Visit note: inspection robot for a radiation-protection service company

The customer inspects accelerator halls and similar plant that people may enter only briefly. They build and repair their own field equipment. They want a battery-driven robot on four wheels, with cameras and a six-axis arm, and would take 5 a year.

**Getting there**
- At most 900 mm wide, 1,100 mm long and 100 kg.
- Some aisles are 1.1 m wide. There it must line up with equipment on either side without turning round.
- Cable covers 75 mm high pass under its belly. It climbs 1 in 12 ramps and stands on them without power. Speed at least 1.3 m/s.

**Arm**
- Carries 6 kg, centred up to 60 mm beyond the tool face, at any reach.
- The tool face is ISO 9409-1-50-4-M6. It reaches 300 mm past either side of the robot at 0.7 m height, and 1.2 m up.
- It returns to a point within 0.5 mm.
- Their 30 mm radiation probe, a zoom camera and a close-range stereo camera stay on the arm as well.

**Duty**
- Four hours on an inspection round, from 24 V.
- Dry, dusty halls up to 40 °C. The arm also works under dripping pipes: IP54.

**Safety and repair**
- Stops on the robot and from a distance. A lost radio link is a stop.
- The arm must not drop when power fails. After a fault, people must be able to move arm and robot by hand.
- Their technicians change a failed joint drive as a unit on their own bench.

**Cost:** under €60,000 each in parts and shop work.

Our works turns, mills, welds, folds sheet and prints plastics. We buy in castings, forgings, mouldings, extrusions, gears, circuit boards and surface treatment.

---

## What the aisle, the ramp and 6 kg ask for

With its load the robot weighs about 96 kg. A 1 in 12 ramp asks 96 × 9.81 × 0.083 × 0.125 m / 4 = 2.4 N m of each 250 mm wheel. Four wheels without springs can rock on two, so with the weight in the middle one wheel must bear 96 × 9.81 / 2 = 471 N, and about 600 N with the arm stretched out toward it.

A body at the brief's limits, 1,100 × 900 mm, sweeps a 1.42 m circle. Even at 910 × 811 mm it sweeps about 1.2 m, so it can't turn in a 1.1 m aisle.

## The four choices that set the layout

| Question | Options | Choice |
|---|---|---|
| Lining up in the aisle | Skid steering: must turn. Four steered wheels: eight drives. Mecanum wheels: four drives | Mecanum |
| Joint gears | Planetary: 6 arcmin of play is 1.3 mm at 741 mm. Strain wave: almost no play | Strain wave |
| Arm housings | Milled: the shoulder's 190 × 163 × 160 mm block weighs 13 kg, and most becomes chips. Sand-cast: patterns, but hollow from the start | Sand-cast |
| Battery | Lithium: lighter and dearer. Lead-acid: 16.8 kg, which the mass limit allows | Lead-acid, for cost |

## A low chassis with the arm at the rear

Batteries and wheel drives lie between a 5 mm floor and a 4 mm deck. A turret carries the driving cameras at the front and the arm behind them, 205 mm aft of the middle. The arm works to the sides and the rear; the tool face passes the front wheels by only 741 − 205 − 455 = 81 mm.

At full stretch to the rear, the load tips with 6 × 9.81 × 0.676 = 40 N m, and the arm adds about 35. Some 70 kg of body holds against them with 70 × 9.81 × 0.33 = 227 N m. A stop while backing up with the arm out adds to the tipping, and must be worked out.

## Wheels that may stand on two

Each wheel has twelve crowned rollers at 45° between two 3 mm plates with bent tabs. The relief beside each tab ends in a 6 mm radius, because the tooth flexes there at every turn. On two wheels at rated torque, with the weight in the middle, I estimate 175 MPa at its edge, where the sheet yields at 193.

The 20 mm axle overhangs two 6004 bearings 30 mm apart. The rollers' contact wanders 31 mm to either side of the wheel's middle, so the outer one takes up to 600 × 127 / 30 = 2.5 kN. The rollers' side force at rated torque adds 11 N m / 0.03 m = 0.4 kN, against a static rating of about 5 kN. A 26:1 gearmotor gives 11 N m at 115 rpm, and its brake holds 0.4 × 26 = 10 N m. Yet on two diagonal wheels the robot can roll off a ramp aslant, on their rollers. The front pair needs a rocking axle that keeps all four down; room at the floor and side panels, tipping and mass must then be worked out again.

## Two drives in each ball

Shoulder, elbow and wrist are balls, each with two drives at right angles. Every drive is a cartridge with motor, gear, output bearing, brake, encoders and board, so it can be changed as a unit. A1, A3 and A4 share one size; A5 and A6 share a smaller one. A2 gets a longer motor, gear and brake.

| Axis | Needs, N m | Motor × ratio × efficiency | Brake holds |
|---|---|---|---|
| A1 | 8, arm sideways on a ramp | 0.42 × 160 × 0.7 = 47 | 96 |
| A2 | 96 | 0.9 × 160 × 0.7 = 100 | 128 |
| A3 | 42 | 47 | 96 |
| A4 | 12 | 47 | 96 |
| A5 | 10.2 | 0.15 × 120 × 0.7 = 12.6, rated 12 | 18 |
| A6 | 1.2, from the sensors' offset | 12.6, rated 12 | 18 |

A2's load is 6 × 9.81 × 0.801 = 47 N m, plus about 49 for the arm and its sensors. That part is an estimate until the arm is weighed. A2's gear bears 140 N m on average, and A5's bears 16.

A1's crossed roller bearing takes the overturning moment and about 240 N of weight: 2 × 96 / 0.0525 m + 0.44 × 240 N = 3.8 kN. This size bears about 10 kN at rest. If A2's brake closes hard on a falling load, the moment is 180 N m. Friction shims let nine M5 screws hold 9 × 9 kN × 0.015 m × 0.4 = 486 N m at the gear.

## Pieces for five robots a year

No piece justifies a hard production mould except the roller tread, of which each robot needs 48.

| Pieces | Material | Process | What it asks of the shape |
|---|---|---|---|
| Floor, deck, lids, straps | 5052 | Laser-cut, some bent | Flat outlines, one gauge each |
| Wheel plates | 5052 | Laser-cut, twelve tabs bent | 24 mm of relief for the die |
| Rails, posts, sills | 6063 | Sawn profile | Threads in the end cores, nuts in slots |
| Bearing blocks | 6061 | Milled | Both seats bored in one pass |
| Wheel axles | C45 | Turned, ground | Collar between the bearings |
| Roller treads | TPU | Moulded on 6061 cores | Mould parts at the crown |
| Balls, links, foot | A356 | Sand-cast, milled | 4.5 to 5 mm walls, draft, 2 to 3.5 mm stock |
| Cartridge housings; output flanges | 6061; 7075 | Turned | Spigots centre the stack |
| Caps, camera brackets | PA12 | Powder-printed | No draft |
| Panels and panes | Acrylic | Laser-cut | Panes stand in slots, on foam |

Motors, gears, bearings, brakes, encoders, wheel gearmotors, cameras and safety units are bought.

## Power, stops and cables

Four 12 V, 15 Ah blocks make 24 V, 30 Ah. At this rate they give about 540 Wh, and a round takes 110 W × 4 h = 440 Wh.

The six arm axes at rated torque and full speed take 265 × 1.57 / 0.7 = 595 W. The arm has its own contactor and 40 A fuse.

A stop comes from two buttons, the pendant, a lost link or a computer that falls silent. The drives brake for 0.5 s; then both contactors open and all ten brakes close. From 1.5 m/s on a level floor that asks 96 × 3 × 0.125 / 4 = 9 N m a wheel with all four down, within the rated 11; down the ramp it is 11.4, within the 30 N m peak. Two buttons on the deck release the wheel brakes and the arm brakes.

On the lead-acid blocks these buttons would fail once the blocks are flat or the isolator is off. So they have a 0.4 kg lithium battery of their own, which is tested at each start. Ten brakes and six boards take 4 × 7 + 6 × 6 + about 12 = 76 W, and its 38 Wh last half an hour. The arm's button wakes the boards a second before the brakes open, so that the arm sinks slowly.

The arm's power and bus run through hollow shafts. Three sensor leads run outside in free loops, tied to the links.

## Building it and getting back in

1. Frame, axle units and wheels' gearmotors go on the floor plate, then the electrics, panels and deck.
2. The turret and its units follow, then the wheels. Batteries go in through two lidded bays.
3. Cartridges are built and tried on the bench, then bolted into the balls.
4. Foot, balls and links are joined by screws and cable plugs, reached through the foot's open underside and through openings under four caps. An O-ring holds each cap.

To change a drive, a technician takes its ball out of the arm, draws one cartridge far enough to unplug the jumper between the two, and then takes out the faulty one. For the shoulder's drives, the arm first comes off the turret.

## Check against the brief

| Target | Verdict |
|---|---|
| 900 × 1,100 mm | Met: 811 × 910 |
| 100 kg | To be tested: estimated 90 without the changes named here |
| Sideways in the aisle | Missed when only two wheels bear: a diagonal pair drives only aslant. With the rocking axle, 811 mm in 1.1 m leaves 289 |
| 75 mm under the belly | Met: 87 under the screw heads |
| Ramp, standing without power | Missed when only two wheels bear; with all four, drives 11 N m, brakes 10, against 2.4 |
| 1.3 m/s | Met: 1.5 |
| 6 kg at any reach | To be tested: A2 has 100 N m for about 96 |
| Tool face to ISO 9409-1-50-4-M6 | Met: 63 mm pilot, 31.5 mm recess, four M6 and a 6 mm dowel hole on 50 mm |
| 300 mm past the sides | Met: 334 |
| Tool face 1.2 m up | Met: 1,399 mm |
| Return within 0.5 mm | To be tested |
| Probe and cameras on the arm | Missed when another tool is fitted: the probe's holder covers the tool face and must come off first. A clamp on the flange's rim must carry all three devices instead; A2 with its 4 N m to spare, A5, A6 and room at the forearm need new sums |
| 4 h from 24 V | To be tested; about a fifth left by calculation with new blocks. Worn to 80 % they give 432 Wh for 440, so they must be changed sooner |
| Dusty halls, 40 °C | Dust: missed until strips close the gaps over the turret's panes. Heat: to be tested; A2's transistors may reach 130 °C of 150 |
| Radiation in the halls | Not shown: the buyer must name the dose, and electronics, cameras and PTFE insulation be checked against it |
| Arm IP54 | To be tested once the foot has a drain: drips through A1's 1 mm seam stand in its cup over the seal, and the only hole is plugged by a screw and lies above the seal |
| Stops, lost link, no drop | Arm: met by circuit and brakes, A2's with 128 N m for 96; to be proved on each robot. Wheels: missed on a diagonal pair, which can roll on aslant, until the rocking axle is in |
| Moving by hand | Robot: met by the circuit, also with flat batteries or the isolator off; to be proved on each robot. Arm: missed until A2 has its cushioned stops and the forearm its strap |
| Drive changed as a unit | Met |
| €60,000 | Not costed; served by lead-acid blocks, castings, sawn profile and shared drives |

Trade-offs I accept, save where a change is named:
- At the wheels' 30 N m peak the plate's relief yields locally. Everyday ramps in the drivers stay at 11 N m. Yet 175 MPa at each turn would crack it in time (Goodman: 88 / 117 + 88 / 228 = 1.1), so the plates' gauge must be worked out for fatigue and for that peak, with the wheel loads that the rocking axle leaves and the arm stretched out.
- With the wrist bent, the zoom camera can meet the forearm, and A2 can bring the arm onto the turret. Only software limits prevent it; there are no hard stops. With the brakes released no software helps, so A2 needs cushioned stops; their angle must be worked out and costs low reach. A3 can still fold the forearm onto the lid, so a second person must hold it up, by a strap, which isn't in the model yet, while the brakes are released.
- The turret's side panes end 12.5 mm below the lid and its front pane 22 mm, so some dust gets past the inlet's gauze. For dusty halls, strips must close these gaps round the camera leads.
- The motor encoder's reading gap must be compared with its data sheet before boards are ordered.

## Still able to roll off and to pinch

The model that follows has none of the changes named above. All of them hold up its release.

design.py (build123d, millimetres) builds the pieces and their assembly, and ends with product, the parts list, where each made piece names the folder of its shop programs. Its other words: bodies: what moves as one, the first standing still; joins: how the copies of a body hold; joints: a tree, each at 0 in the pose drawn; couples: gears, screws, belts and cables; rolls: how it runs on the floor; cables: drawn only; order: each copy with the way it comes from, and how far; show: about six seconds of the product at work; along: threaded on before the wire is fixed; yearly: how many are made in a year; spec: the ratings, loads, sizes and flows of such a product; drives: what moves each axis; tools: tool points with their payload. Part 1 of 5:

FILE: design.py
"""Wheeled inspection robot: a chassis on four mecanum wheels, a camera turret, a six-axis arm and a wrist package."""

import math
from bisect import bisect
from collections import defaultdict, namedtuple
from functools import cache
from itertools import accumulate
from types import SimpleNamespace

from build123d import *


# ---------------------------------------------------------------- sizes

PITCH = {2.5: 0.45, 3: 0.5, 4: 0.7, 5: 0.8, 6: 1, 8: 1.25}  # ISO coarse threads
CLEAR = {2.5: 2.9, 3: 3.4, 4: 4.5, 5: 5.5, 6: 6.6, 8: 9}  # ISO 273 clearance holes
FIT = 0.04  # play of a pilot, taken off the shaft
GRIP = 0.03  # interference of a pressed hub or key
K5 = 0.01  # the same under a bearing's inner ring, and on an m6 dowel; outer rings slide into H7 seats
NIP, SHIM = 0.04, 0.2  # each ring of a crossed roller bearing is measured, and lies on a shim chosen so that it is clamped by NIP
EASE = 0.4  # lead-in chamfer
EDGE_BREAK = 0.3  # taken off the cut edges of plates, links and foot that a hand can meet; it isn't drawn

# Wheels
WHEEL_R, TRACK = 125, 700
WHEELBASE = 660
ROLLERS, ROLLER_ANGLE, ROLLER_R, ROLLER_CIRCLE = 12, 45, 18, 107
TREAD_HALF, TREAD_END_R = 44, 14
TREAD, CORE_D, CORE_BAND, CORE_BORE = 5, 25, 18, 9.7  # tread at its ends, and the core under it
TAB_HALF, TAB_R, TAB_ROOT, TAB_TIP = 47, 9, 88, 118  # roller's middle to its tab; the tab's nose; the ends of its bend
PLATE_T, PLATE_HALF, PLATE_BEND_R = 3, 44, 3  # side plates: thickness, wheel's middle to the inner face, bend radius
PLATE_GAP, DIE_ROOM = 3.5, 24  # the relief beside a tab, and its length, which leaves room for the die
TAB_RELIEF_R = 6  # the relief widens to a round end, where the tooth flexes at each turn of the wheel
BUSH_BORE, BUSH_D, BUSH_L, BUSH_FLANGE_D, BUSH_FLANGE, ROLLER_PLAY = 8, 10, 10, 15, 1, 0.3
SPACERS, SPACER_D, SPACER_PCD = 6, 12, 136
HUB_D, HUB_PILOT, HUB_PCD, HUB_SCREWS = 60, 32, 48, 6
HUB_RING_D = 26  # a plain ring between the hub and the inner ring of a 6004
AXLE_D, AXLE_COLLAR, AXLE_FROM, AXLE_TO = 20, 25, 219, 396
END_WASHER_T = 4
KEY, KEY_SUNK, HUB_KEY, COUPLING_KEY = 6, 3.5, (350, 32), (231, 20)  # DIN 6885: place along the axle and length
BLOCK_L, BLOCK_W, BLOCK_H, BLOCK_LIP, BLOCK_FEET, COVER_HOLES, COVER_T = 45, 50, 58, 3, (38, (9, 29)), (38, 44), 3
BRACKET_X, BRACKET_T, BRACKET_W, BRACKET_H, BRACKET_FEET = 179, 12, 70, 62, 56
GEARBOX_D, GEARBOX_L, GEARBOX_PILOT, GEARBOX_PCD, GEARBOX_SHAFT, GEARBOX_SHAFT_L, GEARMOTOR_L = 52, 65, 32, 44, 12, 34, 175
WHEEL_BRAKE_L, WHEEL_ENCODER_L = 25, 12
COUPLING_D, COUPLING_FROM, COUPLING_L = 40, 193, 50

# Chassis
CHASSIS_W, CLEARANCE, FLOOR_T, DECK_T, RAIL, WINDOW_H, POST, POST_R = 580, 90, 5, 4, 20, 80, 40, 25
CHASSIS_L = 790
FLOOR_Z = CLEARANCE + FLOOR_T
WINDOW_Z = FLOOR_Z + RAIL
FRAME_TOP = WINDOW_Z + WINDOW_H + RAIL
DECK_Z = FRAME_TOP + DECK_T
WINDOW_W, SIDE_L, LOWER_SIDE_L = CHASSIS_W - 2 * POST, CHASSIS_L - 2 * POST, WHEELBASE - BLOCK_W - 2
SLOT, SLOT_LIP, SLOT_WIDE, SLOT_DEEP, WEB, CORE = 6.2, 1.8, 11, 6.1, 1.6, 4.2  # 20-series T-slot, and the core hole for M5
PANEL_T, PANEL_SET, PANEL_PLAY, PANEL_SCREWS = 3, 1, 0.3, 56
UPRIGHT_W, UPRIGHT_T, UPRIGHT_STEP = 24, 12, 12  # the step lies between the frame screws and the panel screws
END_SCREWS = (-240, 0, 240)
SIDE_SCREWS = (-280, 0, 280)
LAMP_D, LAMP_PITCH, LAMP_THREAD = 36, 100, 28
BEAM_X, BEAM_W, BEAM_H, BEAM_L, BEAM_PROPS = 80, 15, 40, 540, (-250, 0, 250)
BAY_X, BAY, BAY_LID, BAY_LID_T, BAY_SCREWS = 207, (110, 570), (132, 592), 2, (120, 440)  # an opening in the deck over each side's batteries, fuse and drivers
BATTERY, BATTERY_Y, BATTERY_PLAY = (98, 151, 95), 113, 2  # a 12 V 15 Ah block
PAD, PAD_SQUEEZED, SIDE_PAD, SIDE_PAD_Z = (36, 120, 5), 3.5, (36, 12, 3), 85  # foam under a strap, and on its legs and lips
STRAP_T, STRAP_W, STRAP_FOOT, STRAP_LIP, STRAP_SCREWS = 2, 40, 18, 20, 22
ISOLATOR_AT, ISOLATOR_D, ISOLATOR_H, ISOLATOR_SCREWS, CHARGER_AT, CHARGER_SCREWS = (171, 330), 28, 31, 42, (-96, -345), 42
STOP_AT, FREE_AT, RELEASE_AT = (-110, 345), (-60, 355), (-25, 355)  # the rear stop, and the buttons that free the arm's brakes and the wheels'
BUTTON_HOLE = 22.5  # IEC 60947-5-1, 22 mm
POWER_BOARD, POWER_BOARD_AT, POWER_BOARD_HOLES, POWER_BOARD_LIFT = (130, 190), (0, 40), (120, 90), 8
DECK_WAY = (136, 196)  # over the power board, for its fuses and plugs
TERMINAL_AT = {"drives": (0, -76), "left minus": (-42, -74), "right minus": (42, -74), "front left wheel": (-46, -50), "front right wheel": (46, -50), "rear left wheel": (-46, -24), "rear right wheel": (46, -24),
               "logic": (50, 14), "safety": (54, 38), "release": (27, 44), "arm supply": (0, -37), "arm feed": (44, 64), "arm": (16, 83), "arm minus": (33, 84), "arm bus": (49, 80), "arm release": (15, 47), "release battery": (-21, -76),
               "converter": (-2, 84), "hub": (-20, 82), "router": (-36, 80), "computer": (-30, 55), "fan": (-10, 55), "charger": (-50, 38), "lamps": (-50, 20), "charge": (-49, 3)}  # on the power board
ARM_AMPS, AXIS_AMPS = 40, dict(A1=7, A2=17, A3=6, A4=6, A5=2, A6=2)  # the arm's rail, and the share of it that each board may draw
ARM_FUSE_AT, ARM_FUSE_PEG = (24, 64), 2.4  # the holder of the arm's fuse, and the hole for its peg
CHARGER_PEG, CHARGER_PEG_PITCH, CHARGER_PEG_Y = 3, 12.34, -2.33  # holes for the two pegs of the charger's Mega-Fit header, placed from its middle

# Turret
TURRET_W, TURRET_FRONT, TURRET_POST, TURRET_POST_R, TURRET_SLOT, SILL, TOP_T, TOP_Z = 280, -175, 80, 56, 20, 30, 6, 398
TURRET_REAR, ARM_PLATE_T, PANE_T, PANE_LAP = 220, 12, 4, 4.5
GASKET = 1.5  # wall of the foam channel on a pane's edge: the slot squeezes it to 1.1, which takes up the sheet's 0.3 and slots 0.75 out of line
LID_END, LID_GAP, LID_SCREWS = 120, 0.5, (120, 110)  # the top's front part lifts off with the arm in place
SILL_LIP, SILL_WIDE, SILL_DEEP, SILL_CORE = 2.2, 15, 9, 6.8
INLET_Z, INLET_D, INLET_HOLES, INLET_TOP, INLET_FRAME = 310, 106, 96, 370, 114
FAN, FAN_T, FAN_Z, FAN_HOLES, FAN_OPENING, GRILLE_SLOT, GRILLE_PITCH = 92, 25, 312, 82.5, 89, 6, 11  # in the rear pane
EAR_W, EAR_H, EAR_T, EAR_SCREWS, BRIDGE_H, BRIDGE_Z = 22, 58, 7, 46, 28, 311
POST_PLATE, POST_PLATE_Z = (20, 50, 5), 372  # on each right post, over the bridge's ear
DEPTH_CAMERA, DEPTH_SCREWS, DEPTH_STAND, EYE_Z, SIDE_STAND = (86, 25, 25), 45, 15, 357, 14
PTZ_Y, PTZ_D, PTZ_BASE, PTZ_H, PTZ_TOP_D, PTZ_PAN = -154, 135, 54, 184, 112, -55
PTZ_SCREWS = 70
ANTENNA_AT, TOP_STOP_AT = (-122, -135), (30, -20)
POWER_LEAD_D, LEAD_D = 9, 4.4
GLAND_HOLE, GLANDS = 16, ((20, 45), (108, 38), (108, 60), (86, 50), (100, 82))  # split grommets in the lid, which grip these leads
PTZ_LEAD, ANTENNA_HOLE = (0, PTZ_Y + 46), 10

# Arm
ARM_Y, FOOT_H, UPPER_ARM, FOREARM, FLANGE = 205, 260, 350, 307, 84
FOOT_TURN = 30  # the connector box looks to the front right
POSE = dict(A1=-40, A2=-27, A3=73, A4=10, A5=102, A6=0)  # from the stretched, upright arm
TRAVEL = dict(A1=170, A2=145, A3=135, A4=170, A5=170, A6=179)
WALL, SEAM, STOCK, DRAFT = 5, 1, 2, 2  # castings: wall, gap at a joint, machining stock, draft
SPOT = 1.5  # depth of the spot faces under screw heads
HEAD_ROOM = 2  # beside an output flange, over the cartridge's screw heads
LINK_WALL, HUB_EDGE, CAP_T, CAP_WALL, CAP_PLAY = 4.5, 8, 2.5, 8.5, 0.3
COLLAR_T, COLLAR_H, CAP_LEAD, CAP_LEAD_ANGLE = 4.2, 5.8, 0.6, 20  # under a cap: its collar, and the lead-in of its bore
PRY, PRY_UNDER = (6, 3), (2.5, 1.5)  # a notch for a blade in a cap's rim, and the reach and height of the undercut behind it
CORD, CORD_SQUEEZED, CORD_GROOVE, CORD_Z = 2.5, 2.15, 3.3, -5.5  # the greased O-ring that seals and holds a cap
PORT_D, PORT_DEEP, PORT_BOSS, PORT_WALL = 22, 4.5, 32, 12
FOOT_TOP_R, FOOT_BASE_R, FOOT_FLANGE_D, FOOT_FLANGE, FOOT_RING = 64, 80, 204, 10, 18
FOOT_PCD = 182  # four M8
BOX_W, BOX_H, BOX_Y, BOX_WINDOW, BOX_Z, BOX_PLATE, BOX_SCREWS = 100, 94, 86, (74, 46), 52, (94, 68), (84, 58)
ISO_PCD, ISO_RECESS, ISO_DOWEL, ISO_PILOT, ISO_PILOT_H, ISO_RECESS_DEEP = 50, 31.5, 6, 63, 3, 9  # ISO 9409-1-50-4-M6; 6 of the recess stay clear over the screw heads
TOOL_FLANGE_D, TOOL_FLANGE_T = 80, 12

# Drive cartridges, measured along the axis from their seat in the ball
LARGE = SimpleNamespace(
    name="Large", od=85, pcd=75, bolt=3, bolts=12, ties=4, flange=5, shield=3, seat=9, seat_bore=64, proud=25, web=8, register=68,
    kind="flat component set 25", ratio=160, teeth=63.5, spline=7, gear=17, boss=40, boss_t=4, boss_pilot=20, boss_pcd=30, screw=5, screws=9, generator=19,
    cross=(40, 65, 10), clamp=3, cover=7.5, head=50, head_t=10, seal=(50, 58, 4), input_seal=(20, 32, 4), tube_seal=(12, 16, 3), pilot=24, link_pcd=38, dowel=4,
    stator=(50, 35, 14, 22), rotor=(26, 33.8), can=56, front="6804", rear="6803", bore=13, tube=(12, 9),
    brake=(52, 13.5), brake_bore=16, brake_pcd=44, brake_lead=150, ring_bore=15, disc=26, board=60, lead=2.7, lead_r=21.4, lead_pitch=5,
    plug=(20, 8, 13), lock=(16, 1), harness=8,  # the joint's socket and plug: their diameter and the height of each; the thread that locks them; the link's cable
    lengths=dict(tie=45, bolt=55, gear=16, link=14, brake=25, dowel=24, link_dowel=12),
    rated=47, peak=123, motor_nm=0.42, brake_nm=0.6, amps=ARM_AMPS, grams=dict(stator=113, rotor=49, spline=120, cup=45, generator=65, outer=93, inner=67, brake=125, disc=12, socket=7, plug=12))
# A5 holds 10.2 N m with the wrist package, and 6 kg 60 mm beyond the flange. Its motor gives 0.15 x 120 x 0.7, and its gear bears 16.
SMALL = SimpleNamespace(
    name="Small", od=60, pcd=53, bolt=3, bolts=8, ties=2, flange=4, shield=2, seat=8, seat_bore=47, proud=24, web=7, register=47,
    kind="flat component set 17", ratio=120, teeth=43.2, spline=5, gear=12.5, boss=28, boss_t=3, boss_pilot=12, boss_pcd=18.5, screw=3, screws=6, generator=14,
    cross=(25, 41, 8), clamp=2.5, cover=6.5, head=32, head_t=9, seal=(32, 42, 4), input_seal=(15, 24, 3), tube_seal=(8, 12, 3), pilot=16, link_pcd=24.5, dowel=3,
    stator=(40, 25.5, 12, 19), rotor=(17, 24.7), can=45, front="6802", rear="6801", bore=9, tube=(8, 6),
    brake=(41, 8.5), brake_bore=11.5, brake_pcd=34, brake_lead=60, ring_bore=11, disc=22, board=45, lead=1.7, lead_r=14.4, lead_pitch=4,
    plug=(14, 6, 9), lock=(10, 0.75), harness=4.5,
    lengths=dict(tie=35, bolt=45, gear=12, link=12, brake=20, dowel=20, link_dowel=10),
    rated=12, peak=19, motor_nm=0.15, brake_nm=0.15, amps=8, grams=dict(stator=80, rotor=32, spline=42, cup=18, generator=30, outer=29, inner=21, brake=65, disc=6, socket=3, plug=5))
# Its gear bears 140 N m on average and 229 at peak; its motor gives 0.9 x 160 x 0.7, and its current is held to 150 N m.
# Its brake holds 0.8 x 160 = 128 N m, and puts 150 on the flange if it closes while the full load is lowered, or 180 if it is 30 % strong.
# On the friction shims, nine M5 hold 9 x 9 kN x 0.015 m x 0.4 = 486 N m; the small drive's six M3 hold 6 x 3.2 kN x 0.00925 m x 0.4 = 71, against 23.
HEAVY = SimpleNamespace(**vars(LARGE) | dict(
    name="Heavy", bolt=4, flange=6, seat=10, seat_bore=67, kind="high-torque cup component set 25", spline=10, gear=32, cover=6.5,
    stator=(60, 43, 20, 29), rotor=(33, 41.8), can=66, brake=(52, 24),
    lengths=LARGE.lengths | dict(tie=60, bolt=70, brake=35, dowel=28),
    rated=100, peak=150, motor_nm=0.9, brake_nm=0.8, grams=dict(stator=215, rotor=80, spline=185, cup=84, generator=126, brake=250, disc=12)))
BEARINGS = {"6801": (12, 21, 5), "6802": (15, 24, 5), "6803": (17, 26, 5), "6804": (20, 32, 7), "6004": (20, 42, 12)}
REGISTER_H, REGISTER_GAP, REGISTER_FIT = 2, 0.2, 0.02  # the spigots that centre shield, circular spline, bearing housing and seal ring on each other
SEAL_LEAD, SEAL_CASE, SEAL_LIP = (1.5, 3), 0.1, 0.3  # the taper that a lip is pushed over; a seal's case and lip as sold, beyond their seats
TUBE_PRESS, TUBE_COLLAR, TUBE_BUSH = 0.02, (0.75, 2), (1, 1.5, 0.6, 2.6)  # the cable tube's seat and collar; its bush: wall, flange's width and thickness, length
BOARD_T, BOARD_LIFT, RING_T, PILOT_H, STATOR_RIM, BOND = 1.6, 4, 2.5, 2, 1.4, 0.05
DISC_T, DISC_GAP, BRAKE_GAP = 1, 2, 0.2  # the code disc, which lies in its reader's focus and clears the other parts under it by 0.5; air beside the brake's disc
BRIDGE_PAD, BRIDGE_PAD_R = (12, 16, 4.5), 21  # squeezed between a large board's bridge and the brake's back, which leads its heat to the ball
BRIDGE_STEP, TRANSISTOR = 4.2, (3.4, 3.4, 1)  # on the large board, one to either side of each motor lead
PIN_D, PIN_HOLE, PIN_LEAD, PIN_OUT, PIN_DEEP = 3, 3.2, 0.3, 3, 9  # one pin clocks the stack, tight only in the motor housing: its other holes, their lead-in, its reach into the ball, its room in the bearing housing
FOIL = 0.1  # a diamond-coated friction shim on each face of the clamp ring
MESH_LEAD = 30  # the motor is turned once for each such length as its wave generator enters the flexspline
JUMPER_AT, PIGTAIL_ANGLE, PIGTAIL_R, PIGTAIL_PITCH = (4.2, 21.4), 27, 24.5, 7.3  # power on the large board: the plug for the ball's other drive, and the pigtail's pads
SMALL_PLUG_AT = (-14.8, 8.5)  # the small board has a plug for each, one to either side
SIGNALS_AT, SMALL_SIGNALS_AT = ((8.5, 13.2), (22.3, -6.5)), ((0.5, 18.7), (0.5, 13))  # the two plugs for the thin cores of pigtail and jumper, wired alike
WRIST_FUSE, WRIST_FUSE_X = (18, 11, 28), 36  # on the forearm's web, under its cap
for d in (HEAVY, LARGE, SMALL):
    d.spline_z = d.flange + d.shield
    d.rim_z = d.spline_z + REGISTER_H - REGISTER_GAP  # where the circular spline lies on the shield
    d.front_z = d.spline_z - REGISTER_GAP - d.input_seal[2] - EASE - BEARINGS[d.front][2]
    d.nose_z = d.spline_z + d.spline
    d.boss_z = d.spline_z + d.gear
    d.cross_z = d.boss_z + d.clamp
    d.clamp_d = d.cross[0] + 6
    d.cover_z = d.cross_z + d.cross[2]
    d.seal_z = d.cover_z + d.cover
    d.face_z = d.cover_z + d.head_t
    d.stack_z = -1 - (d.stator[3] + d.stator[2]) / 2  # the stack's rear face
    d.floor_z = -2 - d.stator[3]
    d.back_z = d.floor_z - BEARINGS[d.rear][2] - 1
    d.brake_z = d.back_z - d.brake[1]
    d.board_z = d.brake_z - BOARD_LIFT
    d.shaft_z = d.board_z + DISC_GAP
    d.tube_z = d.board_z - BOARD_T - 1 - RING_T

# Balls: radius; each neck as radius at the ball, radius at the seam, distance of the seam, distance of the output face, its drive, and how far that is turned
Neck = namedtuple("Neck", "root r seam face drive clock", defaults=(0,))
SHOULDER_PROUD = 34  # A1 reaches deeper into the foot, so that its harness clears A2's brake
SHOULDER = SimpleNamespace(r=80, roll=Neck(68, 64, 110, 110 + SHOULDER_PROUD, LARGE, 180), bend=Neck(69, 58, 83, 83 + HEAVY.proud, HEAVY), port=(1, -14), vents=((20, 200), (-145, -25, 95)))
ELBOW = SimpleNamespace(r=70, roll=Neck(66, 50, 110, 110 + LARGE.proud, LARGE, 90), bend=Neck(64, 54, 83, 83 + LARGE.proud, LARGE), port=(-1, 0), vents=((40, 220), (20, 200)))
WRIST = SimpleNamespace(r=57, roll=Neck(47, 40, FLANGE - TOOL_FLANGE_T + HEAD_ROOM - SEAM, FLANGE - TOOL_FLANGE_T, SMALL), bend=Neck(53, 40, 92, 92 + SMALL.proud, SMALL), port=None,
                        vents=((40, 220), (-50, 130)))
VENT_BACK, CROWN_VENT, FOOT_VENT = 6, 12, 24  # small screws: behind a seam, at the angles in vents; degrees over the wrist's equator; under the foot's seam

# Links: rows of place along the link, inner and outer side, half width, and fullness
UPPER_ROWS = [(0, 112, 149, 54, 4), (30, 112, 160, 53, 4), (60, 119, 169, 47, 4), (95, 127, 179, 40, 4), (135, 135, 190, 35, 4), (175, 144, 198, 33, 4),
              (215, 150, 202, 32, 4), (255, 141, 196, 36, 4), (290, 121, 183, 45, 4), (320, 112, 169, 50, 4), (350, 112, 154, 50, 4)]
FORE_ROWS = [(111, -50, 50, 50, 2), (124, -50, 51, 50, 2), (140, -50, 56, 50, 2.1), (160, -46, 72, 49, 2.7), (190, -12, 106, 47, 3.4), (218, 42, 133, 42, 3.8), (246, 97, 148, 37, 4), (270, 103, 149, 36, 4),
             (290, 103, 143, 36, 4), (307, 103, 137, 36, 4)]
# Caps: where the flat crosses the joint's axis, its slant, the cap's radius, its tip's distance and radius, the bore of its O-ring, the flat's reach
Cap = namedtuple("Cap", "at slant r tip tip_r ring reach")
UPPER_CAP, FORE_CAP, WRIST_CAP = Cap(145, 19, 49, 70, 14, 60, 126), Cap(177, 36, 41, 58, 13, 66, 120), Cap(138, 14, 31, 41, 11, 40, 80)
ELBOW_CAP = UPPER_CAP._replace(at=150, slant=26)

# Wrist package, from the wrist's centre
TOOL_PLATE_T, HOLDER_D, HOLDER_T, HOLDER_BOSS, HOLDER_L, PROBE_D, PROBE_TIP = 8, 64, 12, 38, 28, 30, 215
CAMERA_D, CAMERA_L, LENS_D, LENS_L = 56, 96, 50, 94
CAMERA_AT, CAMERA_FROM, CAMERA_STUB = (-70, 100), 60, 18  # far enough forward to pass the forearm's hub as A6 turns
RANGER, RANGER_AT, RANGER_Z = (42, 42, 23), (-22, 112), 165
STAND, STAND_AT, BRACKET_LEFT = (32, 16), (-33, 50), -118  # the range camera's slanted stand, and the plate under it

# ---------------------------------------------------------------- helpers

X, Y, Z = Vector(1, 0, 0), Vector(0, 1, 0), Vector(0, 0, 1)
UP, DOWN = (Align.CENTER, Align.CENTER, Align.MIN), (Align.CENTER, Align.CENTER, Align.MAX)
SIDES = (-1, 1)
sin, cos, tan = (lambda a: math.sin(math.radians(a))), (lambda a: math.cos(math.radians(a))), (lambda a: math.tan(math.radians(a)))
Holes = namedtuple("Holes", "spots way d depth kind mouth", defaults=("through", 0))  # kind: through, blind, flat, ream, blind ream, tap, blind tap, sunk tap; mouth: a lead-in chamfer


def circle_of(pcd, count, z, start=0):
    """Points evenly spaced on a bolt circle."""
    return [(pcd / 2 * cos(start + 360 * k / count), pcd / 2 * sin(start + 360 * k / count), z) for k in range(count)]


def corners_of(w, h, z):
    return [(i * w / 2, j * h / 2, z) for i in SIDES for j in SIDES]


def facing(point, way):
    """A place at the point, with its z along the way."""
    return Plane(point, z_dir=way).location


def drill(patterns):
    """Sinks the hole patterns into the part that is being built. A blind thread has its core hole two pitches deeper."""
    for holes in patterns:
        with Locations(*[facing(spot, holes.way) for spot in holes.spots]):
            Cylinder(holes.d / 2, holes.depth, align=UP, mode=Mode.SUBTRACT)
            if holes.kind == "blind tap":
                Cylinder((holes.d - PITCH[holes.d]) / 2, holes.depth + 2 * PITCH[holes.d], align=UP, mode=Mode.SUBTRACT)
            if holes.kind == "sunk tap":
                Cone(1.12 * holes.d, holes.d / 2, 0.62 * holes.d, align=UP, mode=Mode.SUBTRACT)
                Cylinder(1.12 * holes.d, 1, align=DOWN, mode=Mode.SUBTRACT)
            if holes.mouth:
                Cone(holes.d / 2 + holes.mouth, holes.d / 2, holes.mouth, align=UP, mode=Mode.SUBTRACT)


def eased(outline):
    """The outline's points, with a chamfer at each that has a third number."""
    points = []
    for before, (r, z, *size), after in zip(outline[-1:] + outline, outline, outline[1:] + outline[:1]):
        for other in (before, after) if size else ():
            step = size[0] / math.dist(other[:2], (r, z))
            points.append((r + (other[0] - r) * step, z + (other[1] - z) * step))
        if not size:
            points.append((r, z))
    return points


def half_section(outline, plane=Plane.XZ):
    """A sketch to revolve, from points (radius, height, chamfer)."""
    with BuildSketch(plane) as sketch:
        with BuildLine():
            Polyline(*eased(outline), close=True)
        make_face()
    return sketch.sketch


def make_ring(bore, d, z0, z1):
    with BuildPart() as ring:
        revolve(half_section([(bore / 2, z0), (d / 2, z0), (d / 2, z1), (bore / 2, z1)]), axis=Axis.Z)
    return ring.part


def teardrop(r, tip, tip_r):
    """The points where the flanks touch the large and the small circle, on the +y side."""
    lean = math.asin((r - tip_r) / tip)
    return (r * math.sin(lean), r * math.cos(lean)), (tip + tip_r * math.sin(lean), tip_r * math.cos(lean))


def drop_sketch(plane, r, tip, tip_r):
    (x0, y0), (x1, y1) = teardrop(r, tip, tip_r)
    with BuildSketch(plane) as drop:
        with BuildLine():
            ThreePointArc((x0, y0), (-r, 0), (x0, -y0))
            Line((x0, -y0), (x1, -y1))
            ThreePointArc((x1, -y1), (tip + tip_r, 0), (x1, y1))
            Line((x1, y1), (x0, y0))
        make_face()
    return drop.sketch


def section(x, y0, y1, half, n, slope):
    """A link's outline across X at x: y0 to y1 deep, half to each side of the parting. n: 2 an ellipse, 4 full."""
    y, deep, edges = (y0 + y1) / 2, (y1 - y0) / 2, []
    for high in (half, -half):
        lean = slope * half
        turns = [k * math.pi / 400 for k in range(401)]
        rise = [abs(math.sin(t)) ** (2 / n) if 0 < k < 400 else 0 for k, t in enumerate(turns)]
        fine = [Vector(x, y + (deep - lean * r) * math.copysign(abs(math.cos(t)) ** (2 / n), math.cos(t)), high * r) for t, r in zip(turns, rise)]
        run = [0, *accumulate((b - a).length for a, b in zip(fine, fine[1:]))]
        spots = [(bisect(run, s := run[-1] * k / 12) - 1, s) for k in range(1, 12)]
        points = [fine[0], *(fine[i] + (fine[i + 1] - fine[i]) * ((s - run[i]) / (run[i + 1] - run[i])) for i, s in spots), fine[-1]]
        ways = [Vector(0, -lean, way * high).normalized() * (run[-1] / 12) for way in (1, -1)]
        edges.append(Edge.make_spline(points, ways, parameters=list(range(13)), scale=False))
    return Wire(edges)


def even(rows, count=26):
    """Rows at even steps, on curves that pass through the given ones and never overshoot them."""
    steps = [math.hypot(b[0] - a[0], max(abs(v - u) for u, v in zip(a[1:4], b[1:4]))) for a, b in zip(rows, rows[1:])]
    rates = [[(v - u) / h for u, v in zip(a, b)] for a, b, h in zip(rows, rows[1:], steps)]
    slopes = [rates[0], *([2 * p * q / (p + q) if p * q > 0 else 0 for p, q in zip(a, b)] for a, b in zip(rates, rates[1:])), rates[-1]]
    out = []
    for i in range(count):
        s, k = i * sum(steps) / (count - 1), 0
        while k < len(steps) - 1 and s > steps[k]:
            s, k = s - steps[k], k + 1
        t, h = s / steps[k], steps[k]
        out.append([(1 + 2 * t) * (1 - t) ** 2 * a + t * (1 - t) ** 2 * h * p + t * t * (3 - 2 * t) * b + t * t * (t - 1) * h * q for a, b, p, q in zip(rows[k], rows[k + 1], slopes[k], slopes[k + 1])])
    return out


def flowing(rows, wall=0.0):
    """A smooth solid along Z through a link's rows, drafted from the parting y = 0; with a wall, the room inside it."""
    def slope(k, i):
        a, b = rows[max(k - 1, 0)], rows[min(k + 1, len(rows) - 1)]
        return math.hypot(1, (b[i] - a[i]) / (b[0] - a[0]))
    inner = [(r[0], r[1] + wall * slope(k, 1), r[2] - wall * slope(k, 2), r[3] - wall * slope(k, 3), r[4]) for k, r in enumerate(rows)]
    return Solid.make_loft([Plane((0, 0, 0), Z, Y) * section(*row, tan(DRAFT)) for row in even(inner)])


# ---------------------------------------------------------------- wheels; z is the axle and points away from the chassis

CORE_HALF, CORE_END_R, CORE_R = TAB_HALF - ROLLER_PLAY - BUSH_FLANGE, TREAD_END_R - TREAD, CORE_D / 2
CORE_FLANK = [(CORE_END_R, TREAD_HALF), (CORE_R, CORE_BAND), (CORE_R, -CORE_BAND), (CORE_END_R, -TREAD_HALF)]
ROLLER_CORE = ([(CORE_BORE / 2, CORE_HALF), (CORE_END_R, CORE_HALF, EASE), *CORE_FLANK, (CORE_END_R, -CORE_HALF, EASE), (CORE_BORE / 2, -CORE_HALF)],
               [Holes([(0, 0, end * CORE_HALF)], -end * Z, BUSH_D, BUSH_L + 1, "blind ream") for end in SIDES])


@cache
def make_roller_core():
    return make_turned(*ROLLER_CORE)


@cache
def make_roller_tread():
    with BuildPart() as tread:
        with BuildSketch(Plane.XZ):
            with BuildLine():
                crown = ThreePointArc((TREAD_END_R, TREAD_HALF), (ROLLER_R, 0), (TREAD_END_R, -TREAD_HALF))
                Polyline(crown @ 0, *CORE_FLANK, crown @ 1)
            make_face()
        revolve(axis=Axis.Z)
    return tread.part


def rod_outline(d, half):
    return [(0, half), (d / 2, half, EASE), (d / 2, -half, EASE), (0, -half)]


def rod_holes(half, thread, deep):
    return [Holes([(0, 0, end * half)], -end * Z, thread, deep, "blind tap") for end in SIDES]


ROLLER_AXLE = rod_outline(BUSH_BORE - 2 * FIT, TAB_HALF), rod_holes(TAB_HALF, 5, 11)
WHEEL_SPACER = rod_outline(SPACER_D, PLATE_HALF), rod_holes(PLATE_HALF, 5, 11)


def make_turned(outline, holes=()):
    with BuildPart() as piece:
        revolve(half_section(outline), axis=Axis.Z)
        drill(holes)
    return piece.part


@cache
def make_roller_axle():
    return make_turned(*ROLLER_AXLE)


@cache
def make_wheel_spacer():
    return make_turned(*WHEEL_SPACER)


# A tooth of the side plate lies along x, and its tab leaves it toward +y and down. The plate's inner face is z = 0.
TAB_CORNER = TAB_HALF / cos(ROLLER_ANGLE) - PLATE_HALF  # where the inner faces of plate and tab would meet
TAB_SETBACK = PLATE_BEND_R * tan(ROLLER_ANGLE / 2)
TAB_START = TAB_CORNER - TAB_SETBACK
TOOTH_HEEL = TAB_START - 6  # where a tooth's back meets its tip
TAB_REACH = (TAB_HALF * sin(ROLLER_ANGLE) - TAB_CORNER) / cos(ROLLER_ANGLE) - TAB_SETBACK  # end of the bend to the roller's axis
TAB_ALLOWANCE = math.radians(ROLLER_ANGLE) * (PLATE_BEND_R + 0.38 * PLATE_T)


def spun(point, angle):
    return point[0] * cos(angle) - point[1] * sin(angle), point[0] * sin(angle) + point[1] * cos(angle)


def tab_flanks():
    """Where the tab's two flanks touch its nose, as x and distance from the bend."""
    points = []
    for x, side in ((TAB_TIP, -1), (TAB_ROOT, 1)):
        far, toward = math.hypot(x - ROLLER_CIRCLE, TAB_REACH), math.degrees(math.atan2(-TAB_REACH, x - ROLLER_CIRCLE))
        angle = toward - side * math.degrees(math.acos(TAB_R / far))
        points.append((ROLLER_CIRCLE + TAB_R * cos(angle), TAB_REACH + TAB_R * sin(angle)))
    return points


def relief_end():
    """Three points of the relief's round end, from the tab's root to where the next tooth's back leaves it on a tangent."""
    across = TAB_RELIEF_R - PLATE_GAP
    leaves = math.degrees(math.atan2(DIE_ROOM, across) + math.acos(TAB_RELIEF_R / math.hypot(across, DIE_ROOM)))
    return [(TAB_ROOT - TAB_RELIEF_R * (1 - cos(angle)), TAB_START + TAB_RELIEF_R * sin(angle)) for angle in (0, -90, leaves)]


def tooth_points():
    """From the relief's round end up the back of the next tooth."""
    return [relief_end()[-1], (TAB_ROOT - PLATE_GAP, TAB_START + DIE_ROOM), spun((TAB_TIP, TOOTH_HEEL), 360 / ROLLERS)]


def plate_holes():
    return [Holes(circle_of(SPACER_PCD, SPACERS, PLATE_T) + circle_of(HUB_PCD, HUB_SCREWS, PLATE_T), -Z, CLEAR[5], PLATE_T), Holes([(0, 0, PLATE_T)], -Z, HUB_PILOT + 0.2, PLATE_T)]


@cache
def make_right_wheel_plate():
    bend_axis = Axis((0, TAB_START, -PLATE_BEND_R), -X)
    slope = Plane((0, TAB_START + PLATE_BEND_R * sin(ROLLER_ANGLE), -PLATE_BEND_R * (1 - cos(ROLLER_ANGLE))), X, (0, sin(ROLLER_ANGLE), cos(ROLLER_ANGLE)))
    with BuildPart() as tab:
        with BuildSketch(Plane.XZ.offset(-TAB_START)):
            with Locations((TAB_ROOT, 0)):
                Rectangle(TAB_TIP - TAB_ROOT, PLATE_T, align=Align.MIN)
        revolve(axis=bend_axis, revolution_arc=ROLLER_ANGLE)
        with BuildSketch(slope):
            outer, inner = tab_flanks()
            with BuildLine():
                Polyline(inner, (TAB_ROOT, 0), (TAB_TIP, 0), outer)
                ThreePointArc(outer, (ROLLER_CIRCLE, TAB_REACH + TAB_R), inner)
            make_face()
            with Locations((ROLLER_CIRCLE, TAB_REACH)):
                Circle(CLEAR[5] / 2, mode=Mode.SUBTRACT)
        extrude(amount=PLATE_T)
    with BuildPart() as plate:
        with BuildSketch():
            with BuildLine():
                for turn in (360 * k / ROLLERS for k in range(ROLLERS)):
                    Polyline(*(spun(p, turn) for p in ((TAB_TIP, TOOTH_HEEL), (TAB_TIP, TAB_START), (TAB_ROOT, TAB_START))))
                    ThreePointArc(*(spun(p, turn) for p in relief_end()))
                    Polyline(*(spun(p, turn) for p in tooth_points()))
            make_face()
        extrude(amount=PLATE_T)
        with PolarLocations(0, ROLLERS):
            add(tab.part)
        drill(plate_holes())
    return plate.part


@cache
def make_left_wheel_plate():
    return mirror(make_right_wheel_plate(), Plane.XZ)


HUB_RING_FROM, HUB_FROM = (CHASSIS_W - TRACK) / 2, -PLATE_HALF - PLATE_T - 1
HUB_OUTLINE = [(AXLE_D / 2, PLATE_HALF + PLATE_T, EASE), (HUB_PILOT / 2, PLATE_HALF + PLATE_T, EASE), (HUB_PILOT / 2, PLATE_HALF), (HUB_D / 2, PLATE_HALF, EASE), (HUB_D / 2, -PLATE_HALF, EASE),
               (HUB_PILOT / 2, -PLATE_HALF), (HUB_PILOT / 2, HUB_FROM, EASE), (AXLE_D / 2, HUB_FROM, EASE)]
HUB_RING = [(AXLE_D / 2, HUB_FROM, EASE), (HUB_RING_D / 2, HUB_FROM, EASE), (HUB_RING_D / 2, HUB_RING_FROM, EASE), (AXLE_D / 2, HUB_RING_FROM, EASE)]
HUB_HOLES = [Holes(circle_of(HUB_PCD, HUB_SCREWS, end * PLATE_HALF), -end * Z, 5, 11, "blind tap") for end in SIDES]
KEYWAY_TOP = AXLE_D / 2 + 2.8  # DIN 6885


@cache
def make_wheel_hub():
    with BuildPart() as hub:
        revolve(half_section(HUB_OUTLINE), axis=Axis.Z)
        drill(HUB_HOLES)
        with Locations((KEYWAY_TOP / 2, 0, 0)):
            Box(KEYWAY_TOP, KEY, TRACK, mode=Mode.SUBTRACT)
    return hub.part


@cache
def make_hub_ring():
    return make_turned(HUB_RING)


INNER_BEARING_X = CHASSIS_W / 2 - BLOCK_L + BLOCK_LIP
OUTER_BEARING_X = CHASSIS_W / 2 - BEARINGS["6004"][2]
COLLAR_FROM = INNER_BEARING_X + BEARINGS["6004"][2]
AXLE_END_R, AXLE_SEAT_R = (AXLE_D - FIT) / 2, (AXLE_D + K5) / 2
AXLE_OUTLINE = [(0, AXLE_TO), (AXLE_END_R, AXLE_TO, 1), (AXLE_END_R, CHASSIS_W / 2), (AXLE_SEAT_R, CHASSIS_W / 2), (AXLE_SEAT_R, OUTER_BEARING_X), (AXLE_COLLAR / 2, OUTER_BEARING_X, EASE),
                (AXLE_COLLAR / 2, COLLAR_FROM, EASE), (AXLE_SEAT_R, COLLAR_FROM), (AXLE_SEAT_R, INNER_BEARING_X), (AXLE_END_R, INNER_BEARING_X), (AXLE_END_R, AXLE_FROM, 1), (0, AXLE_FROM)]
AXLE_HOLES = [Holes([(0, 0, AXLE_TO)], -Z, 8, 18, "blind tap")]


@cache
def make_wheel_axle():
    with BuildPart() as axle:
        revolve(half_section(AXLE_OUTLINE), axis=Axis.Z)
        drill(AXLE_HOLES)
        for z, length in (HUB_KEY, COUPLING_KEY):
            with BuildSketch(Plane((AXLE_D / 2 - KEY_SUNK, 0, z), Z, X)):
                SlotOverall(length, KEY - GRIP)
            extrude(amount=KEY, mode=Mode.SUBTRACT)
    return axle.part


# Block, cover and bracket: the axle is z, and y points up
AXLE_LIFT = WHEEL_R - FLOOR_Z
BLOCK_RELIEF = 36
BLOCK_HOLES = [Holes(corners_of(*COVER_HOLES, BLOCK_L), -Z, 4, 9, "blind tap"),
               Holes([(side * BLOCK_FEET[0] / 2, -AXLE_LIFT, z) for z in BLOCK_FEET[1] for side in SIDES], Y, 5, 12.5, "blind tap")]


@cache
def make_bearing_block():
    seat = BEARINGS["6004"][1] / 2
    with BuildPart() as block:
        with Locations((0, -AXLE_LIFT, 0)):
            Box(BLOCK_W, BLOCK_H, BLOCK_L, align=(Align.CENTER, Align.MIN, Align.MIN))
        revolve(half_section([(0, 0), (BLOCK_RELIEF / 2, 0), (BLOCK_RELIEF / 2, BLOCK_LIP), (seat, BLOCK_LIP), (seat, BLOCK_L - 0.5), (seat + 0.5, BLOCK_L), (0, BLOCK_L)]), axis=Axis.Z, mode=Mode.SUBTRACT)
        drill(BLOCK_HOLES)
    return block.part


@cache
def make_bearing_cover():
    with BuildPart() as cover:
        with BuildSketch():
            RectangleRounded(BLOCK_W, 2 * (BLOCK_H - AXLE_LIFT), 4)
            Circle(BLOCK_RELIEF / 2, mode=Mode.SUBTRACT)
            with GridLocations(*COVER_HOLES, 2, 2):
                Circle(CLEAR[4] / 2, mode=Mode.SUBTRACT)
        extrude(amount=COVER_T)
    return cover.part


BRACKET_SUNK = 5.5
BRACKET_HOLES = [Holes(circle_of(GEARBOX_PCD, 4, BRACKET_T, 45), -Z, CLEAR[5], BRACKET_T), Holes(circle_of(GEARBOX_PCD, 4, BRACKET_T, 45), -Z, 10, BRACKET_SUNK, "flat"),
                 Holes([(side * BRACKET_FEET / 2, -AXLE_LIFT, BRACKET_T / 2) for side in SIDES], Y, 5, 12.5, "blind tap")]


@cache
def make_motor_bracket():
    with BuildPart() as bracket:
        with Locations((0, -AXLE_LIFT, 0)):
            Box(BRACKET_W, BRACKET_H, BRACKET_T, align=(Align.CENTER, Align.MIN, Align.MIN))
        Hole(GEARBOX_PILOT / 2)
        drill(BRACKET_HOLES)
    return bracket.part


# ---------------------------------------------------------------- profiles; z runs along them

def slot_points(deep=SLOT_DEEP, wide=SLOT_WIDE, lip=SLOT_LIP, half=RAIL / 2, shut=False):
    """A T-slot in the face y = 0, reaching toward -y. A shut one is a chamber behind the face."""
    flank = half - WEB / math.sqrt(2)
    side = [(wide / 2, -lip), (wide / 2, wide / 2 - flank), (flank - deep, -deep)]
    side = side if shut else [(SLOT / 2, 1), (SLOT / 2, -lip), *side]
    return [(-x, y) for x, y in side] + side[::-1]


@cache
def rail_section(size=RAIL):
    """A square profile with three open slots; the face toward -y is shut, and has two fine lines."""
    slot = (SLOT_DEEP, SLOT_WIDE, SLOT_LIP, size / 2) if size == RAIL else (SILL_DEEP, SILL_WIDE, SILL_LIP, size / 2)
    with BuildSketch() as profile:
        RectangleRounded(size, size, 1)
        Circle((CORE if size == RAIL else SILL_CORE) / 2, mode=Mode.SUBTRACT)
        for angle in (0, 90, 180, 270):
            with Locations(Rot(0, 0, angle) * Pos(0, size / 2)):
                Polygon(*slot_points(*slot, shut=angle == 180), align=None, mode=Mode.SUBTRACT)
        with Locations(*[(side * SLOT / 2, -size / 2) for side in SIDES]):
            Rectangle(0.6, 0.6, rotation=45, mode=Mode.SUBTRACT)
    return profile.sketch


POST_CORES = [(9, 24), (24, 9)]
TURRET_CORES = [(TURRET_SLOT, TURRET_SLOT), (TURRET_SLOT, TURRET_POST - TURRET_SLOT), (TURRET_POST - TURRET_SLOT, TURRET_SLOT)]


@cache
def post_section(size, radius, slot_at, cores, thread, wall, panes):
    """A corner profile from (0, 0) to (size, size), round at the far corner. With panes, its inner faces have slots too."""
    slots = [Pos(slot_at, size), Pos(size, slot_at) * Rot(0, 0, -90)]
    slots += [Pos(0, size - SILL / 2) * Rot(0, 0, 90), Pos(size - SILL / 2, 0) * Rot(0, 0, 180)] if panes else []
    with BuildSketch() as room:
        with Locations((wall, wall)):
            Rectangle(size - 2 * wall, size - 2 * wall, align=Align.MIN)
        fillet(room.vertices().sort_by_distance((size, size, 0))[0], radius - wall)
        with Locations(*[place * Pos(0, -SLOT_DEEP / 2) for place in slots]):
            Rectangle(SLOT_WIDE + 2 * wall, SLOT_DEEP + 2 * wall, mode=Mode.SUBTRACT)
        with Locations(*cores):
            Circle(thread / 2 + wall, mode=Mode.SUBTRACT)
        for x, y in cores:  # a web ties each core to the walls
            with Locations((x, size / 2)) if x <= y else Locations(Pos(size / 2, y) * Rot(0, 0, 90)):
                Rectangle(wall, size, mode=Mode.SUBTRACT)
    with BuildSketch() as profile:
        Rectangle(size, size, align=Align.MIN)
        fillet(profile.vertices().sort_by_distance((size, size, 0))[0], radius)
        add(room.sketch, mode=Mode.SUBTRACT)
        with Locations(*slots):
            Polygon(*slot_points(half=RAIL / 2 + 1), align=None, mode=Mode.SUBTRACT)
        with Locations(*cores):
            Circle((thread - PITCH[thread]) / 2, mode=Mode.SUBTRACT)
    return profile.sketch


def chassis_post_section():
    return post_section(POST, POST_R, POST_CORES[0][0], tuple(POST_CORES), 5, 2, False)


def turret_post_section():
    return post_section(TURRET_POST, TURRET_POST_R, TURRET_SLOT, tuple(TURRET_CORES), 6, 2.5, True)


def make_profile(profile, length, holes=()):
    with BuildPart() as piece:
        extrude(profile, length / 2, both=True)
        drill(holes)
    return piece.part


def end_threads(cores, length, thread, deep):
    return [Holes([(x, y, end * length / 2) for x, y in cores], -end * Z, thread, deep, "blind tap") for end in SIDES]


def frame_screws(panel_screws):
    """Where the screws into the uprights stand: one step inward of the panel's."""
    return [s - math.copysign(UPRIGHT_STEP, s or 1) for s in panel_screws]


def cross_holes(spots, thread=5, size=RAIL):
    return [Holes([(size / 2, 0, z) for z in spots], -X, CLEAR[thread], size)]


POST_H, FRONT_POST_H = FRAME_TOP - FLOOR_Z, TOP_Z - TOP_T - DECK_Z
REAR_POST_H = FRONT_POST_H - ARM_PLATE_T
END_SILL_L, SIDE_SILL_L = TURRET_W - 2 * TURRET_POST, TURRET_REAR - TURRET_FRONT - 2 * TURRET_POST
TURRET_Y = (TURRET_FRONT + TURRET_REAR) / 2
# Each turret post as a place whose x and y point outward
TURRET_CORNERS = [Pos(sx * END_SILL_L / 2, TURRET_Y + sy * SIDE_SILL_L / 2) * Rot(0, 0, turn) for sx, sy, turn in ((-1, -1, 180), (1, -1, 270), (1, 1, 0), (-1, 1, 90))]
TURRET_SCREWS = [[(corner * Pos(x, y)).position for x, y in TURRET_CORES] for corner in TURRET_CORNERS]
BEAM_SCREWS = sorted({round(p.Y) for corner in TURRET_SCREWS for p in corner if abs(abs(p.X) - BEAM_X) < 1})
PROFILES = dict(
    end_rail=(rail_section, WINDOW_W, cross_holes(frame_screws(END_SCREWS))),
    upper_side_rail=(rail_section, SIDE_L, cross_holes(frame_screws(SIDE_SCREWS))),
    lower_side_rail=(rail_section, LOWER_SIDE_L, cross_holes(frame_screws(SIDE_SCREWS))),
    corner_post=(chassis_post_section, POST_H, end_threads(POST_CORES, POST_H, 5, 16)),
    front_turret_post=(turret_post_section, FRONT_POST_H, end_threads(TURRET_CORES, FRONT_POST_H, 6, 20)),
    rear_turret_post=(turret_post_section, REAR_POST_H, end_threads(TURRET_CORES, REAR_POST_H, 6, 20)),
    end_sill=(lambda: rail_section(SILL), END_SILL_L, []),
    side_sill=(lambda: rail_section(SILL), SIDE_SILL_L, []))


@cache
def make_sawn(name):
    profile, length, holes = PROFILES[name]
    return make_profile(profile(), length, holes)


def make_end_rail():
    return make_sawn("end_rail")


def make_upper_side_rail():
    return make_sawn("upper_side_rail")


def make_lower_side_rail():
    return make_sawn("lower_side_rail")


def make_corner_post():
    return make_sawn("corner_post")


def make_front_turret_post():
    return make_sawn("front_turret_post")


def make_rear_turret_post():
    return make_sawn("rear_turret_post")


def make_end_sill():
    return make_sawn("end_sill")


def make_side_sill():
    return make_sawn("side_sill")


BEAM_HOLES = [Holes([(0, BEAM_H / 2, z) for z in spots], -Y, CLEAR[d], BEAM_H) for spots, d in ((BEAM_PROPS, 5), (BEAM_SCREWS, 6))]


@cache
def make_deck_beam():
    with BuildPart() as beam:
        Box(BEAM_W, BEAM_H, BEAM_L)
        drill(BEAM_HOLES)
    return beam.part


UPRIGHT_HOLES = end_threads([(0, 0)], WINDOW_H, 5, 14) + [Holes([(UPRIGHT_STEP, -UPRIGHT_T / 2, end * PANEL_SCREWS / 2) for end in SIDES], Y, 4, UPRIGHT_T, "tap")]


@cache
def make_upright():
    with BuildPart() as upright:
        with Locations((UPRIGHT_STEP / 2, 0, 0)):
            Box(UPRIGHT_W, UPRIGHT_T, WINDOW_H)
        drill(UPRIGHT_HOLES)
    return upright.part


# ---------------------------------------------------------------- plates and panels

# Each wall as a place on the chassis' outer face: x runs along it, and y points inward
WALLS = {name: Rot(0, 0, turn) * Pos(0, -half) for name, turn, half in (("front", 0, CHASSIS_L / 2), ("right", 90, CHASSIS_W / 2), ("rear", 180, CHASSIS_L / 2), ("left", 270, CHASSIS_W / 2))}
WALL_SCREWS = dict(front=END_SCREWS, rear=END_SCREWS, left=SIDE_SCREWS, right=SIDE_SCREWS)
CORNERS = [Pos(sx * WINDOW_W / 2, sy * SIDE_L / 2) * Rot(0, 0, turn) for sx, sy, turn in ((-1, -1, 180), (1, -1, 270), (1, 1, 0), (-1, 1, 90))]
RAIL_SPOTS = [(WALLS[name] * Pos(x, RAIL / 2)).position for name in WALLS for x in frame_screws(WALL_SCREWS[name])]
POST_SPOTS = [(corner * Pos(x, y)).position for corner in CORNERS for x, y in POST_CORES]
PROP_SPOTS = [Vector(side * BEAM_X, y) for side in SIDES for y in BEAM_PROPS]

# Each wheel's axle as a place in the chassis' middle plane: z points outward, and y up
AXLES = {f"{end} {side}": Plane((0, sy * WHEELBASE / 2, WHEEL_R), sx * Y, sx * X).location for end, sy in (("front", -1), ("rear", 1)) for side, sx in (("left", -1), ("right", 1))}
DRIVE_SPOTS = [(axle * Pos(x, y, z + at)).position for axle in AXLES.values() for holes, at in ((BLOCK_HOLES[1], CHASSIS_W / 2 - BLOCK_L), (BRACKET_HOLES[2], BRACKET_X)) for x, y, z in holes.spots]
BATTERIES = [Pos(sx * BAY_X, sy * BATTERY_Y, FLOOR_Z) * Rot(0, 0, 90 + 90 * sy) for sx in SIDES for sy in SIDES]
BAY_SPOTS = [Vector(side * BAY_X + x, y) for side in SIDES for x, y, _ in corners_of(*BAY_SCREWS, 0)]
STRAP_HALF, STRAP_WIDE, STRAP_H = BATTERY[1] / 2 + BATTERY_PLAY + STRAP_T, BATTERY[0] / 2 + BATTERY_PLAY, BATTERY[2] + PAD_SQUEEZED
STRAP_HOLES = corners_of(STRAP_SCREWS, 2 * STRAP_HALF + STRAP_FOOT + 4, 0)
STRAP_SPOTS = [(battery * Pos(p)).position for battery in BATTERIES for p in STRAP_HOLES]
SILLS = [(Pos(0, TURRET_Y) * Rot(0, 0, turn) * Pos(0, SILL / 2 - half), length) for turn, half, length in
         ((0, TURRET_Y - TURRET_FRONT, END_SILL_L), (90, TURRET_W / 2, SIDE_SILL_L), (180, TURRET_Y - TURRET_FRONT, END_SILL_L), (270, TURRET_W / 2, SIDE_SILL_L))]
SILL_NUTS = [[place * Pos(side * (length / 2 - 25), 0) for side in SIDES] for place, length in SILLS]

# Bought units with two mounting ears: size, and where they stand
EAR, EAR_THICK = 12, 2
DRIVER_Y, LENGTHWISE = 250, Rot(0, 0, 90)
BAY_UNITS = {"Wheel driver": ((84, 52, 28), [Pos(sx * BAY_X, sy * DRIVER_Y) for sy in SIDES for sx in SIDES]), "Battery fuse": ((70, 26, 30), [Pos(side * BAY_X, 0) for side in SIDES])}
MIDDLE_UNITS = {"Contactor": ((52, 48, 58), [Pos(120, y) * LENGTHWISE for y in (-100, 104)]), "Safety controller": ((90, 45, 60), [Pos(0, 190)]), "Converter": ((98, 74, 32), [Pos(-112, -100) * LENGTHWISE]),
                "Inertial unit": ((36, 44, 22), [Pos(-118, 100)]), "Brake chopper": ((94, 41, 35), [Pos(-112, 186) * LENGTHWISE]), "Stop receiver": ((96, 46, 34), [Pos(0, 262)]), "Release battery": ((84, 140, 24), [Pos(0, -200)])}
FLOOR_UNITS = BAY_UNITS | MIDDLE_UNITS
DECK_UNITS = {"Computer": ((90, 84, 72), [Pos(0, -102)]), "Router": ((84, 24, 74), [Pos(-97, 30) * LENGTHWISE]), "Ethernet hub": ((84, 24, 64), [Pos(97, 30) * LENGTHWISE])}


def ear_spots(size, places):
    return [(place * Pos(side * (size[0] + EAR) / 2, 0)).position for place in places for side in SIDES]


def on(spots, z):
    return [(p[0], p[1], z) for p in map(tuple, spots)]


BOARD_SPOTS = [Vector(*POWER_BOARD_AT) + place.position for place in GridLocations(*POWER_BOARD_HOLES, 2, 3)]
FLOOR_CUT = [Holes(on(RAIL_SPOTS + POST_SPOTS + PROP_SPOTS + DRIVE_SPOTS, FLOOR_T), -Z, CLEAR[5], FLOOR_T)]
FLOOR_TAPPED = [Holes(on(STRAP_SPOTS + [p for unit in FLOOR_UNITS.values() for p in ear_spots(*unit)], FLOOR_T), -Z, 4, FLOOR_T, "tap"), Holes(on(BOARD_SPOTS, FLOOR_T), -Z, 3, FLOOR_T, "tap")]
ISOLATOR_SPOTS = [Vector(*ISOLATOR_AT) + side * ISOLATOR_SCREWS / 2 * Y for side in SIDES]
CHARGER_SPOTS = [Vector(*CHARGER_AT) + side * CHARGER_SCREWS / 2 * X for side in SIDES]
DECK_CUT = [Holes(on(RAIL_SPOTS + POST_SPOTS + PROP_SPOTS + [p.position for pair in SILL_NUTS for p in pair], DECK_T), -Z, CLEAR[5], DECK_T),
            Holes(on([p for corner in TURRET_SCREWS for p in corner], DECK_T), -Z, CLEAR[6], DECK_T),
            Holes(on(ISOLATOR_SPOTS, DECK_T), -Z, CLEAR[4], DECK_T),
            Holes(on([ISOLATOR_AT], DECK_T), -Z, ISOLATOR_D + 1, DECK_T), Holes(on([CHARGER_AT], DECK_T), -Z, 16, DECK_T), Holes(on([ANTENNA_AT], DECK_T), -Z, ANTENNA_HOLE, DECK_T),
            Holes(on([STOP_AT, FREE_AT, RELEASE_AT], DECK_T), -Z, BUTTON_HOLE, DECK_T)]
DECK_TAPPED = [Holes(on(CHARGER_SPOTS + BAY_SPOTS + [p for unit in DECK_UNITS.values() for p in ear_spots(*unit)], DECK_T), -Z, 4, DECK_T, "tap")]


@cache
def make_floor_plate():
    with BuildPart() as floor:
        with BuildSketch():
            RectangleRounded(CHASSIS_W, CHASSIS_L, POST_R)
        extrude(amount=FLOOR_T)
        drill(FLOOR_CUT + FLOOR_TAPPED)
    return floor.part


@cache
def make_deck_plate():
    with BuildPart() as deck:
        with BuildSketch():
            RectangleRounded(CHASSIS_W, CHASSIS_L, POST_R)
            with Locations(POWER_BOARD_AT):
                RectangleRounded(*DECK_WAY, 8, mode=Mode.SUBTRACT)
            with GridLocations(2 * BAY_X, 0, 2, 1):
                RectangleRounded(*BAY, 10, mode=Mode.SUBTRACT)
        extrude(amount=DECK_T)
        drill(DECK_CUT + DECK_TAPPED)
    return deck.part


@cache
def make_bay_lid():
    with BuildPart() as lid:
        with BuildSketch():
            RectangleRounded(*BAY_LID, 12)
            with GridLocations(*BAY_SCREWS, 2, 2):
                Circle(CLEAR[4] / 2, mode=Mode.SUBTRACT)
        extrude(amount=BAY_LID_T)
    return lid.part


LAMPS = [(k - 1.5) * LAMP_PITCH for k in range(4)]


def make_panel(length, screws, lamps=(), notches=()):
    with BuildPart() as panel:
        with BuildSketch():
            Rectangle(length - 2 * PANEL_PLAY, WINDOW_H - 2 * PANEL_PLAY)
            with Locations(*[(x, end * PANEL_SCREWS / 2) for x in screws for end in SIDES]):
                Circle(2.5, mode=Mode.SUBTRACT)
            for x in lamps:
                with Locations((x, 0)):
                    Circle(LAMP_THREAD / 2 + 0.25, mode=Mode.SUBTRACT)
            for x in notches:
                with Locations((x, FLOOR_Z + BLOCK_H + 1 - WINDOW_Z - WINDOW_H / 2)):
                    RectangleRounded(BLOCK_W + 6, WINDOW_H, 2, align=(Align.CENTER, Align.MAX), mode=Mode.SUBTRACT)
        extrude(amount=PANEL_T)
    return panel.part


@cache
def make_front_panel():
    return make_panel(WINDOW_W, END_SCREWS, lamps=LAMPS)


@cache
def make_rear_panel():
    return make_panel(WINDOW_W, END_SCREWS)


@cache
def make_side_panel():
    return make_panel(SIDE_L, SIDE_SCREWS, notches=[end * WHEELBASE / 2 for end in SIDES])


@cache
def make_battery_strap():
    high, wide = STRAP_H, STRAP_WIDE
    with BuildPart() as strap:
        with BuildSketch(Plane.YZ):
            with BuildLine():
                mid, foot = STRAP_HALF - STRAP_T / 2, STRAP_HALF + STRAP_FOOT
                FilletPolyline((-foot, STRAP_T / 2), (-mid, STRAP_T / 2), (-mid, high + STRAP_T / 2), (mid, high + STRAP_T / 2), (mid, STRAP_T / 2), (foot, STRAP_T / 2), radius=1.5 * STRAP_T)
            trace(line_width=STRAP_T)
        extrude(amount=STRAP_W / 2, both=True)
        with BuildSketch(Plane.XZ):
            with BuildLine():
                mid = wide + STRAP_T / 2
                FilletPolyline((-mid, high - STRAP_LIP), (-mid, high + STRAP_T / 2), (mid, high + STRAP_T / 2), (mid, high - STRAP_LIP), radius=1.5 * STRAP_T)
            trace(line_width=STRAP_T)
        extrude(amount=STRAP_W / 2, both=True)
        drill([Holes(STRAP_HOLES, Z, 5, STRAP_T)])
    return strap.part


PANE_Z, PANE_TOP = DECK_Z + SILL - SILL_DEEP + GASKET, DECK_Z + REAR_POST_H - 0.5  # the panes stand on their gaskets in the sills' slots


def make_pane(length, top, ears=0):
    """A turret pane. Where its top edge is low, two ears run on up the posts' slots."""
    with BuildSketch() as pane:
        Rectangle(length + 2 * PANE_LAP, max(top, ears) - PANE_Z, align=(Align.CENTER, Align.MIN))
        if ears:
            with Locations((0, top - PANE_Z)):
                Rectangle(length - 4, ears, align=(Align.CENTER, Align.MIN), mode=Mode.SUBTRACT)
    return pane.sketch


@cache
def make_inlet_pane():
    with BuildPart() as pane:
        extrude(make_pane(END_SILL_L, INLET_TOP, DECK_Z + FRONT_POST_H - 0.5), PANE_T)
        with Locations((0, INLET_Z - PANE_Z)):
            Hole(INLET_D / 2)
            with GridLocations(INLET_HOLES, INLET_HOLES, 2, 2):
                Hole(2.5)
    return pane.part
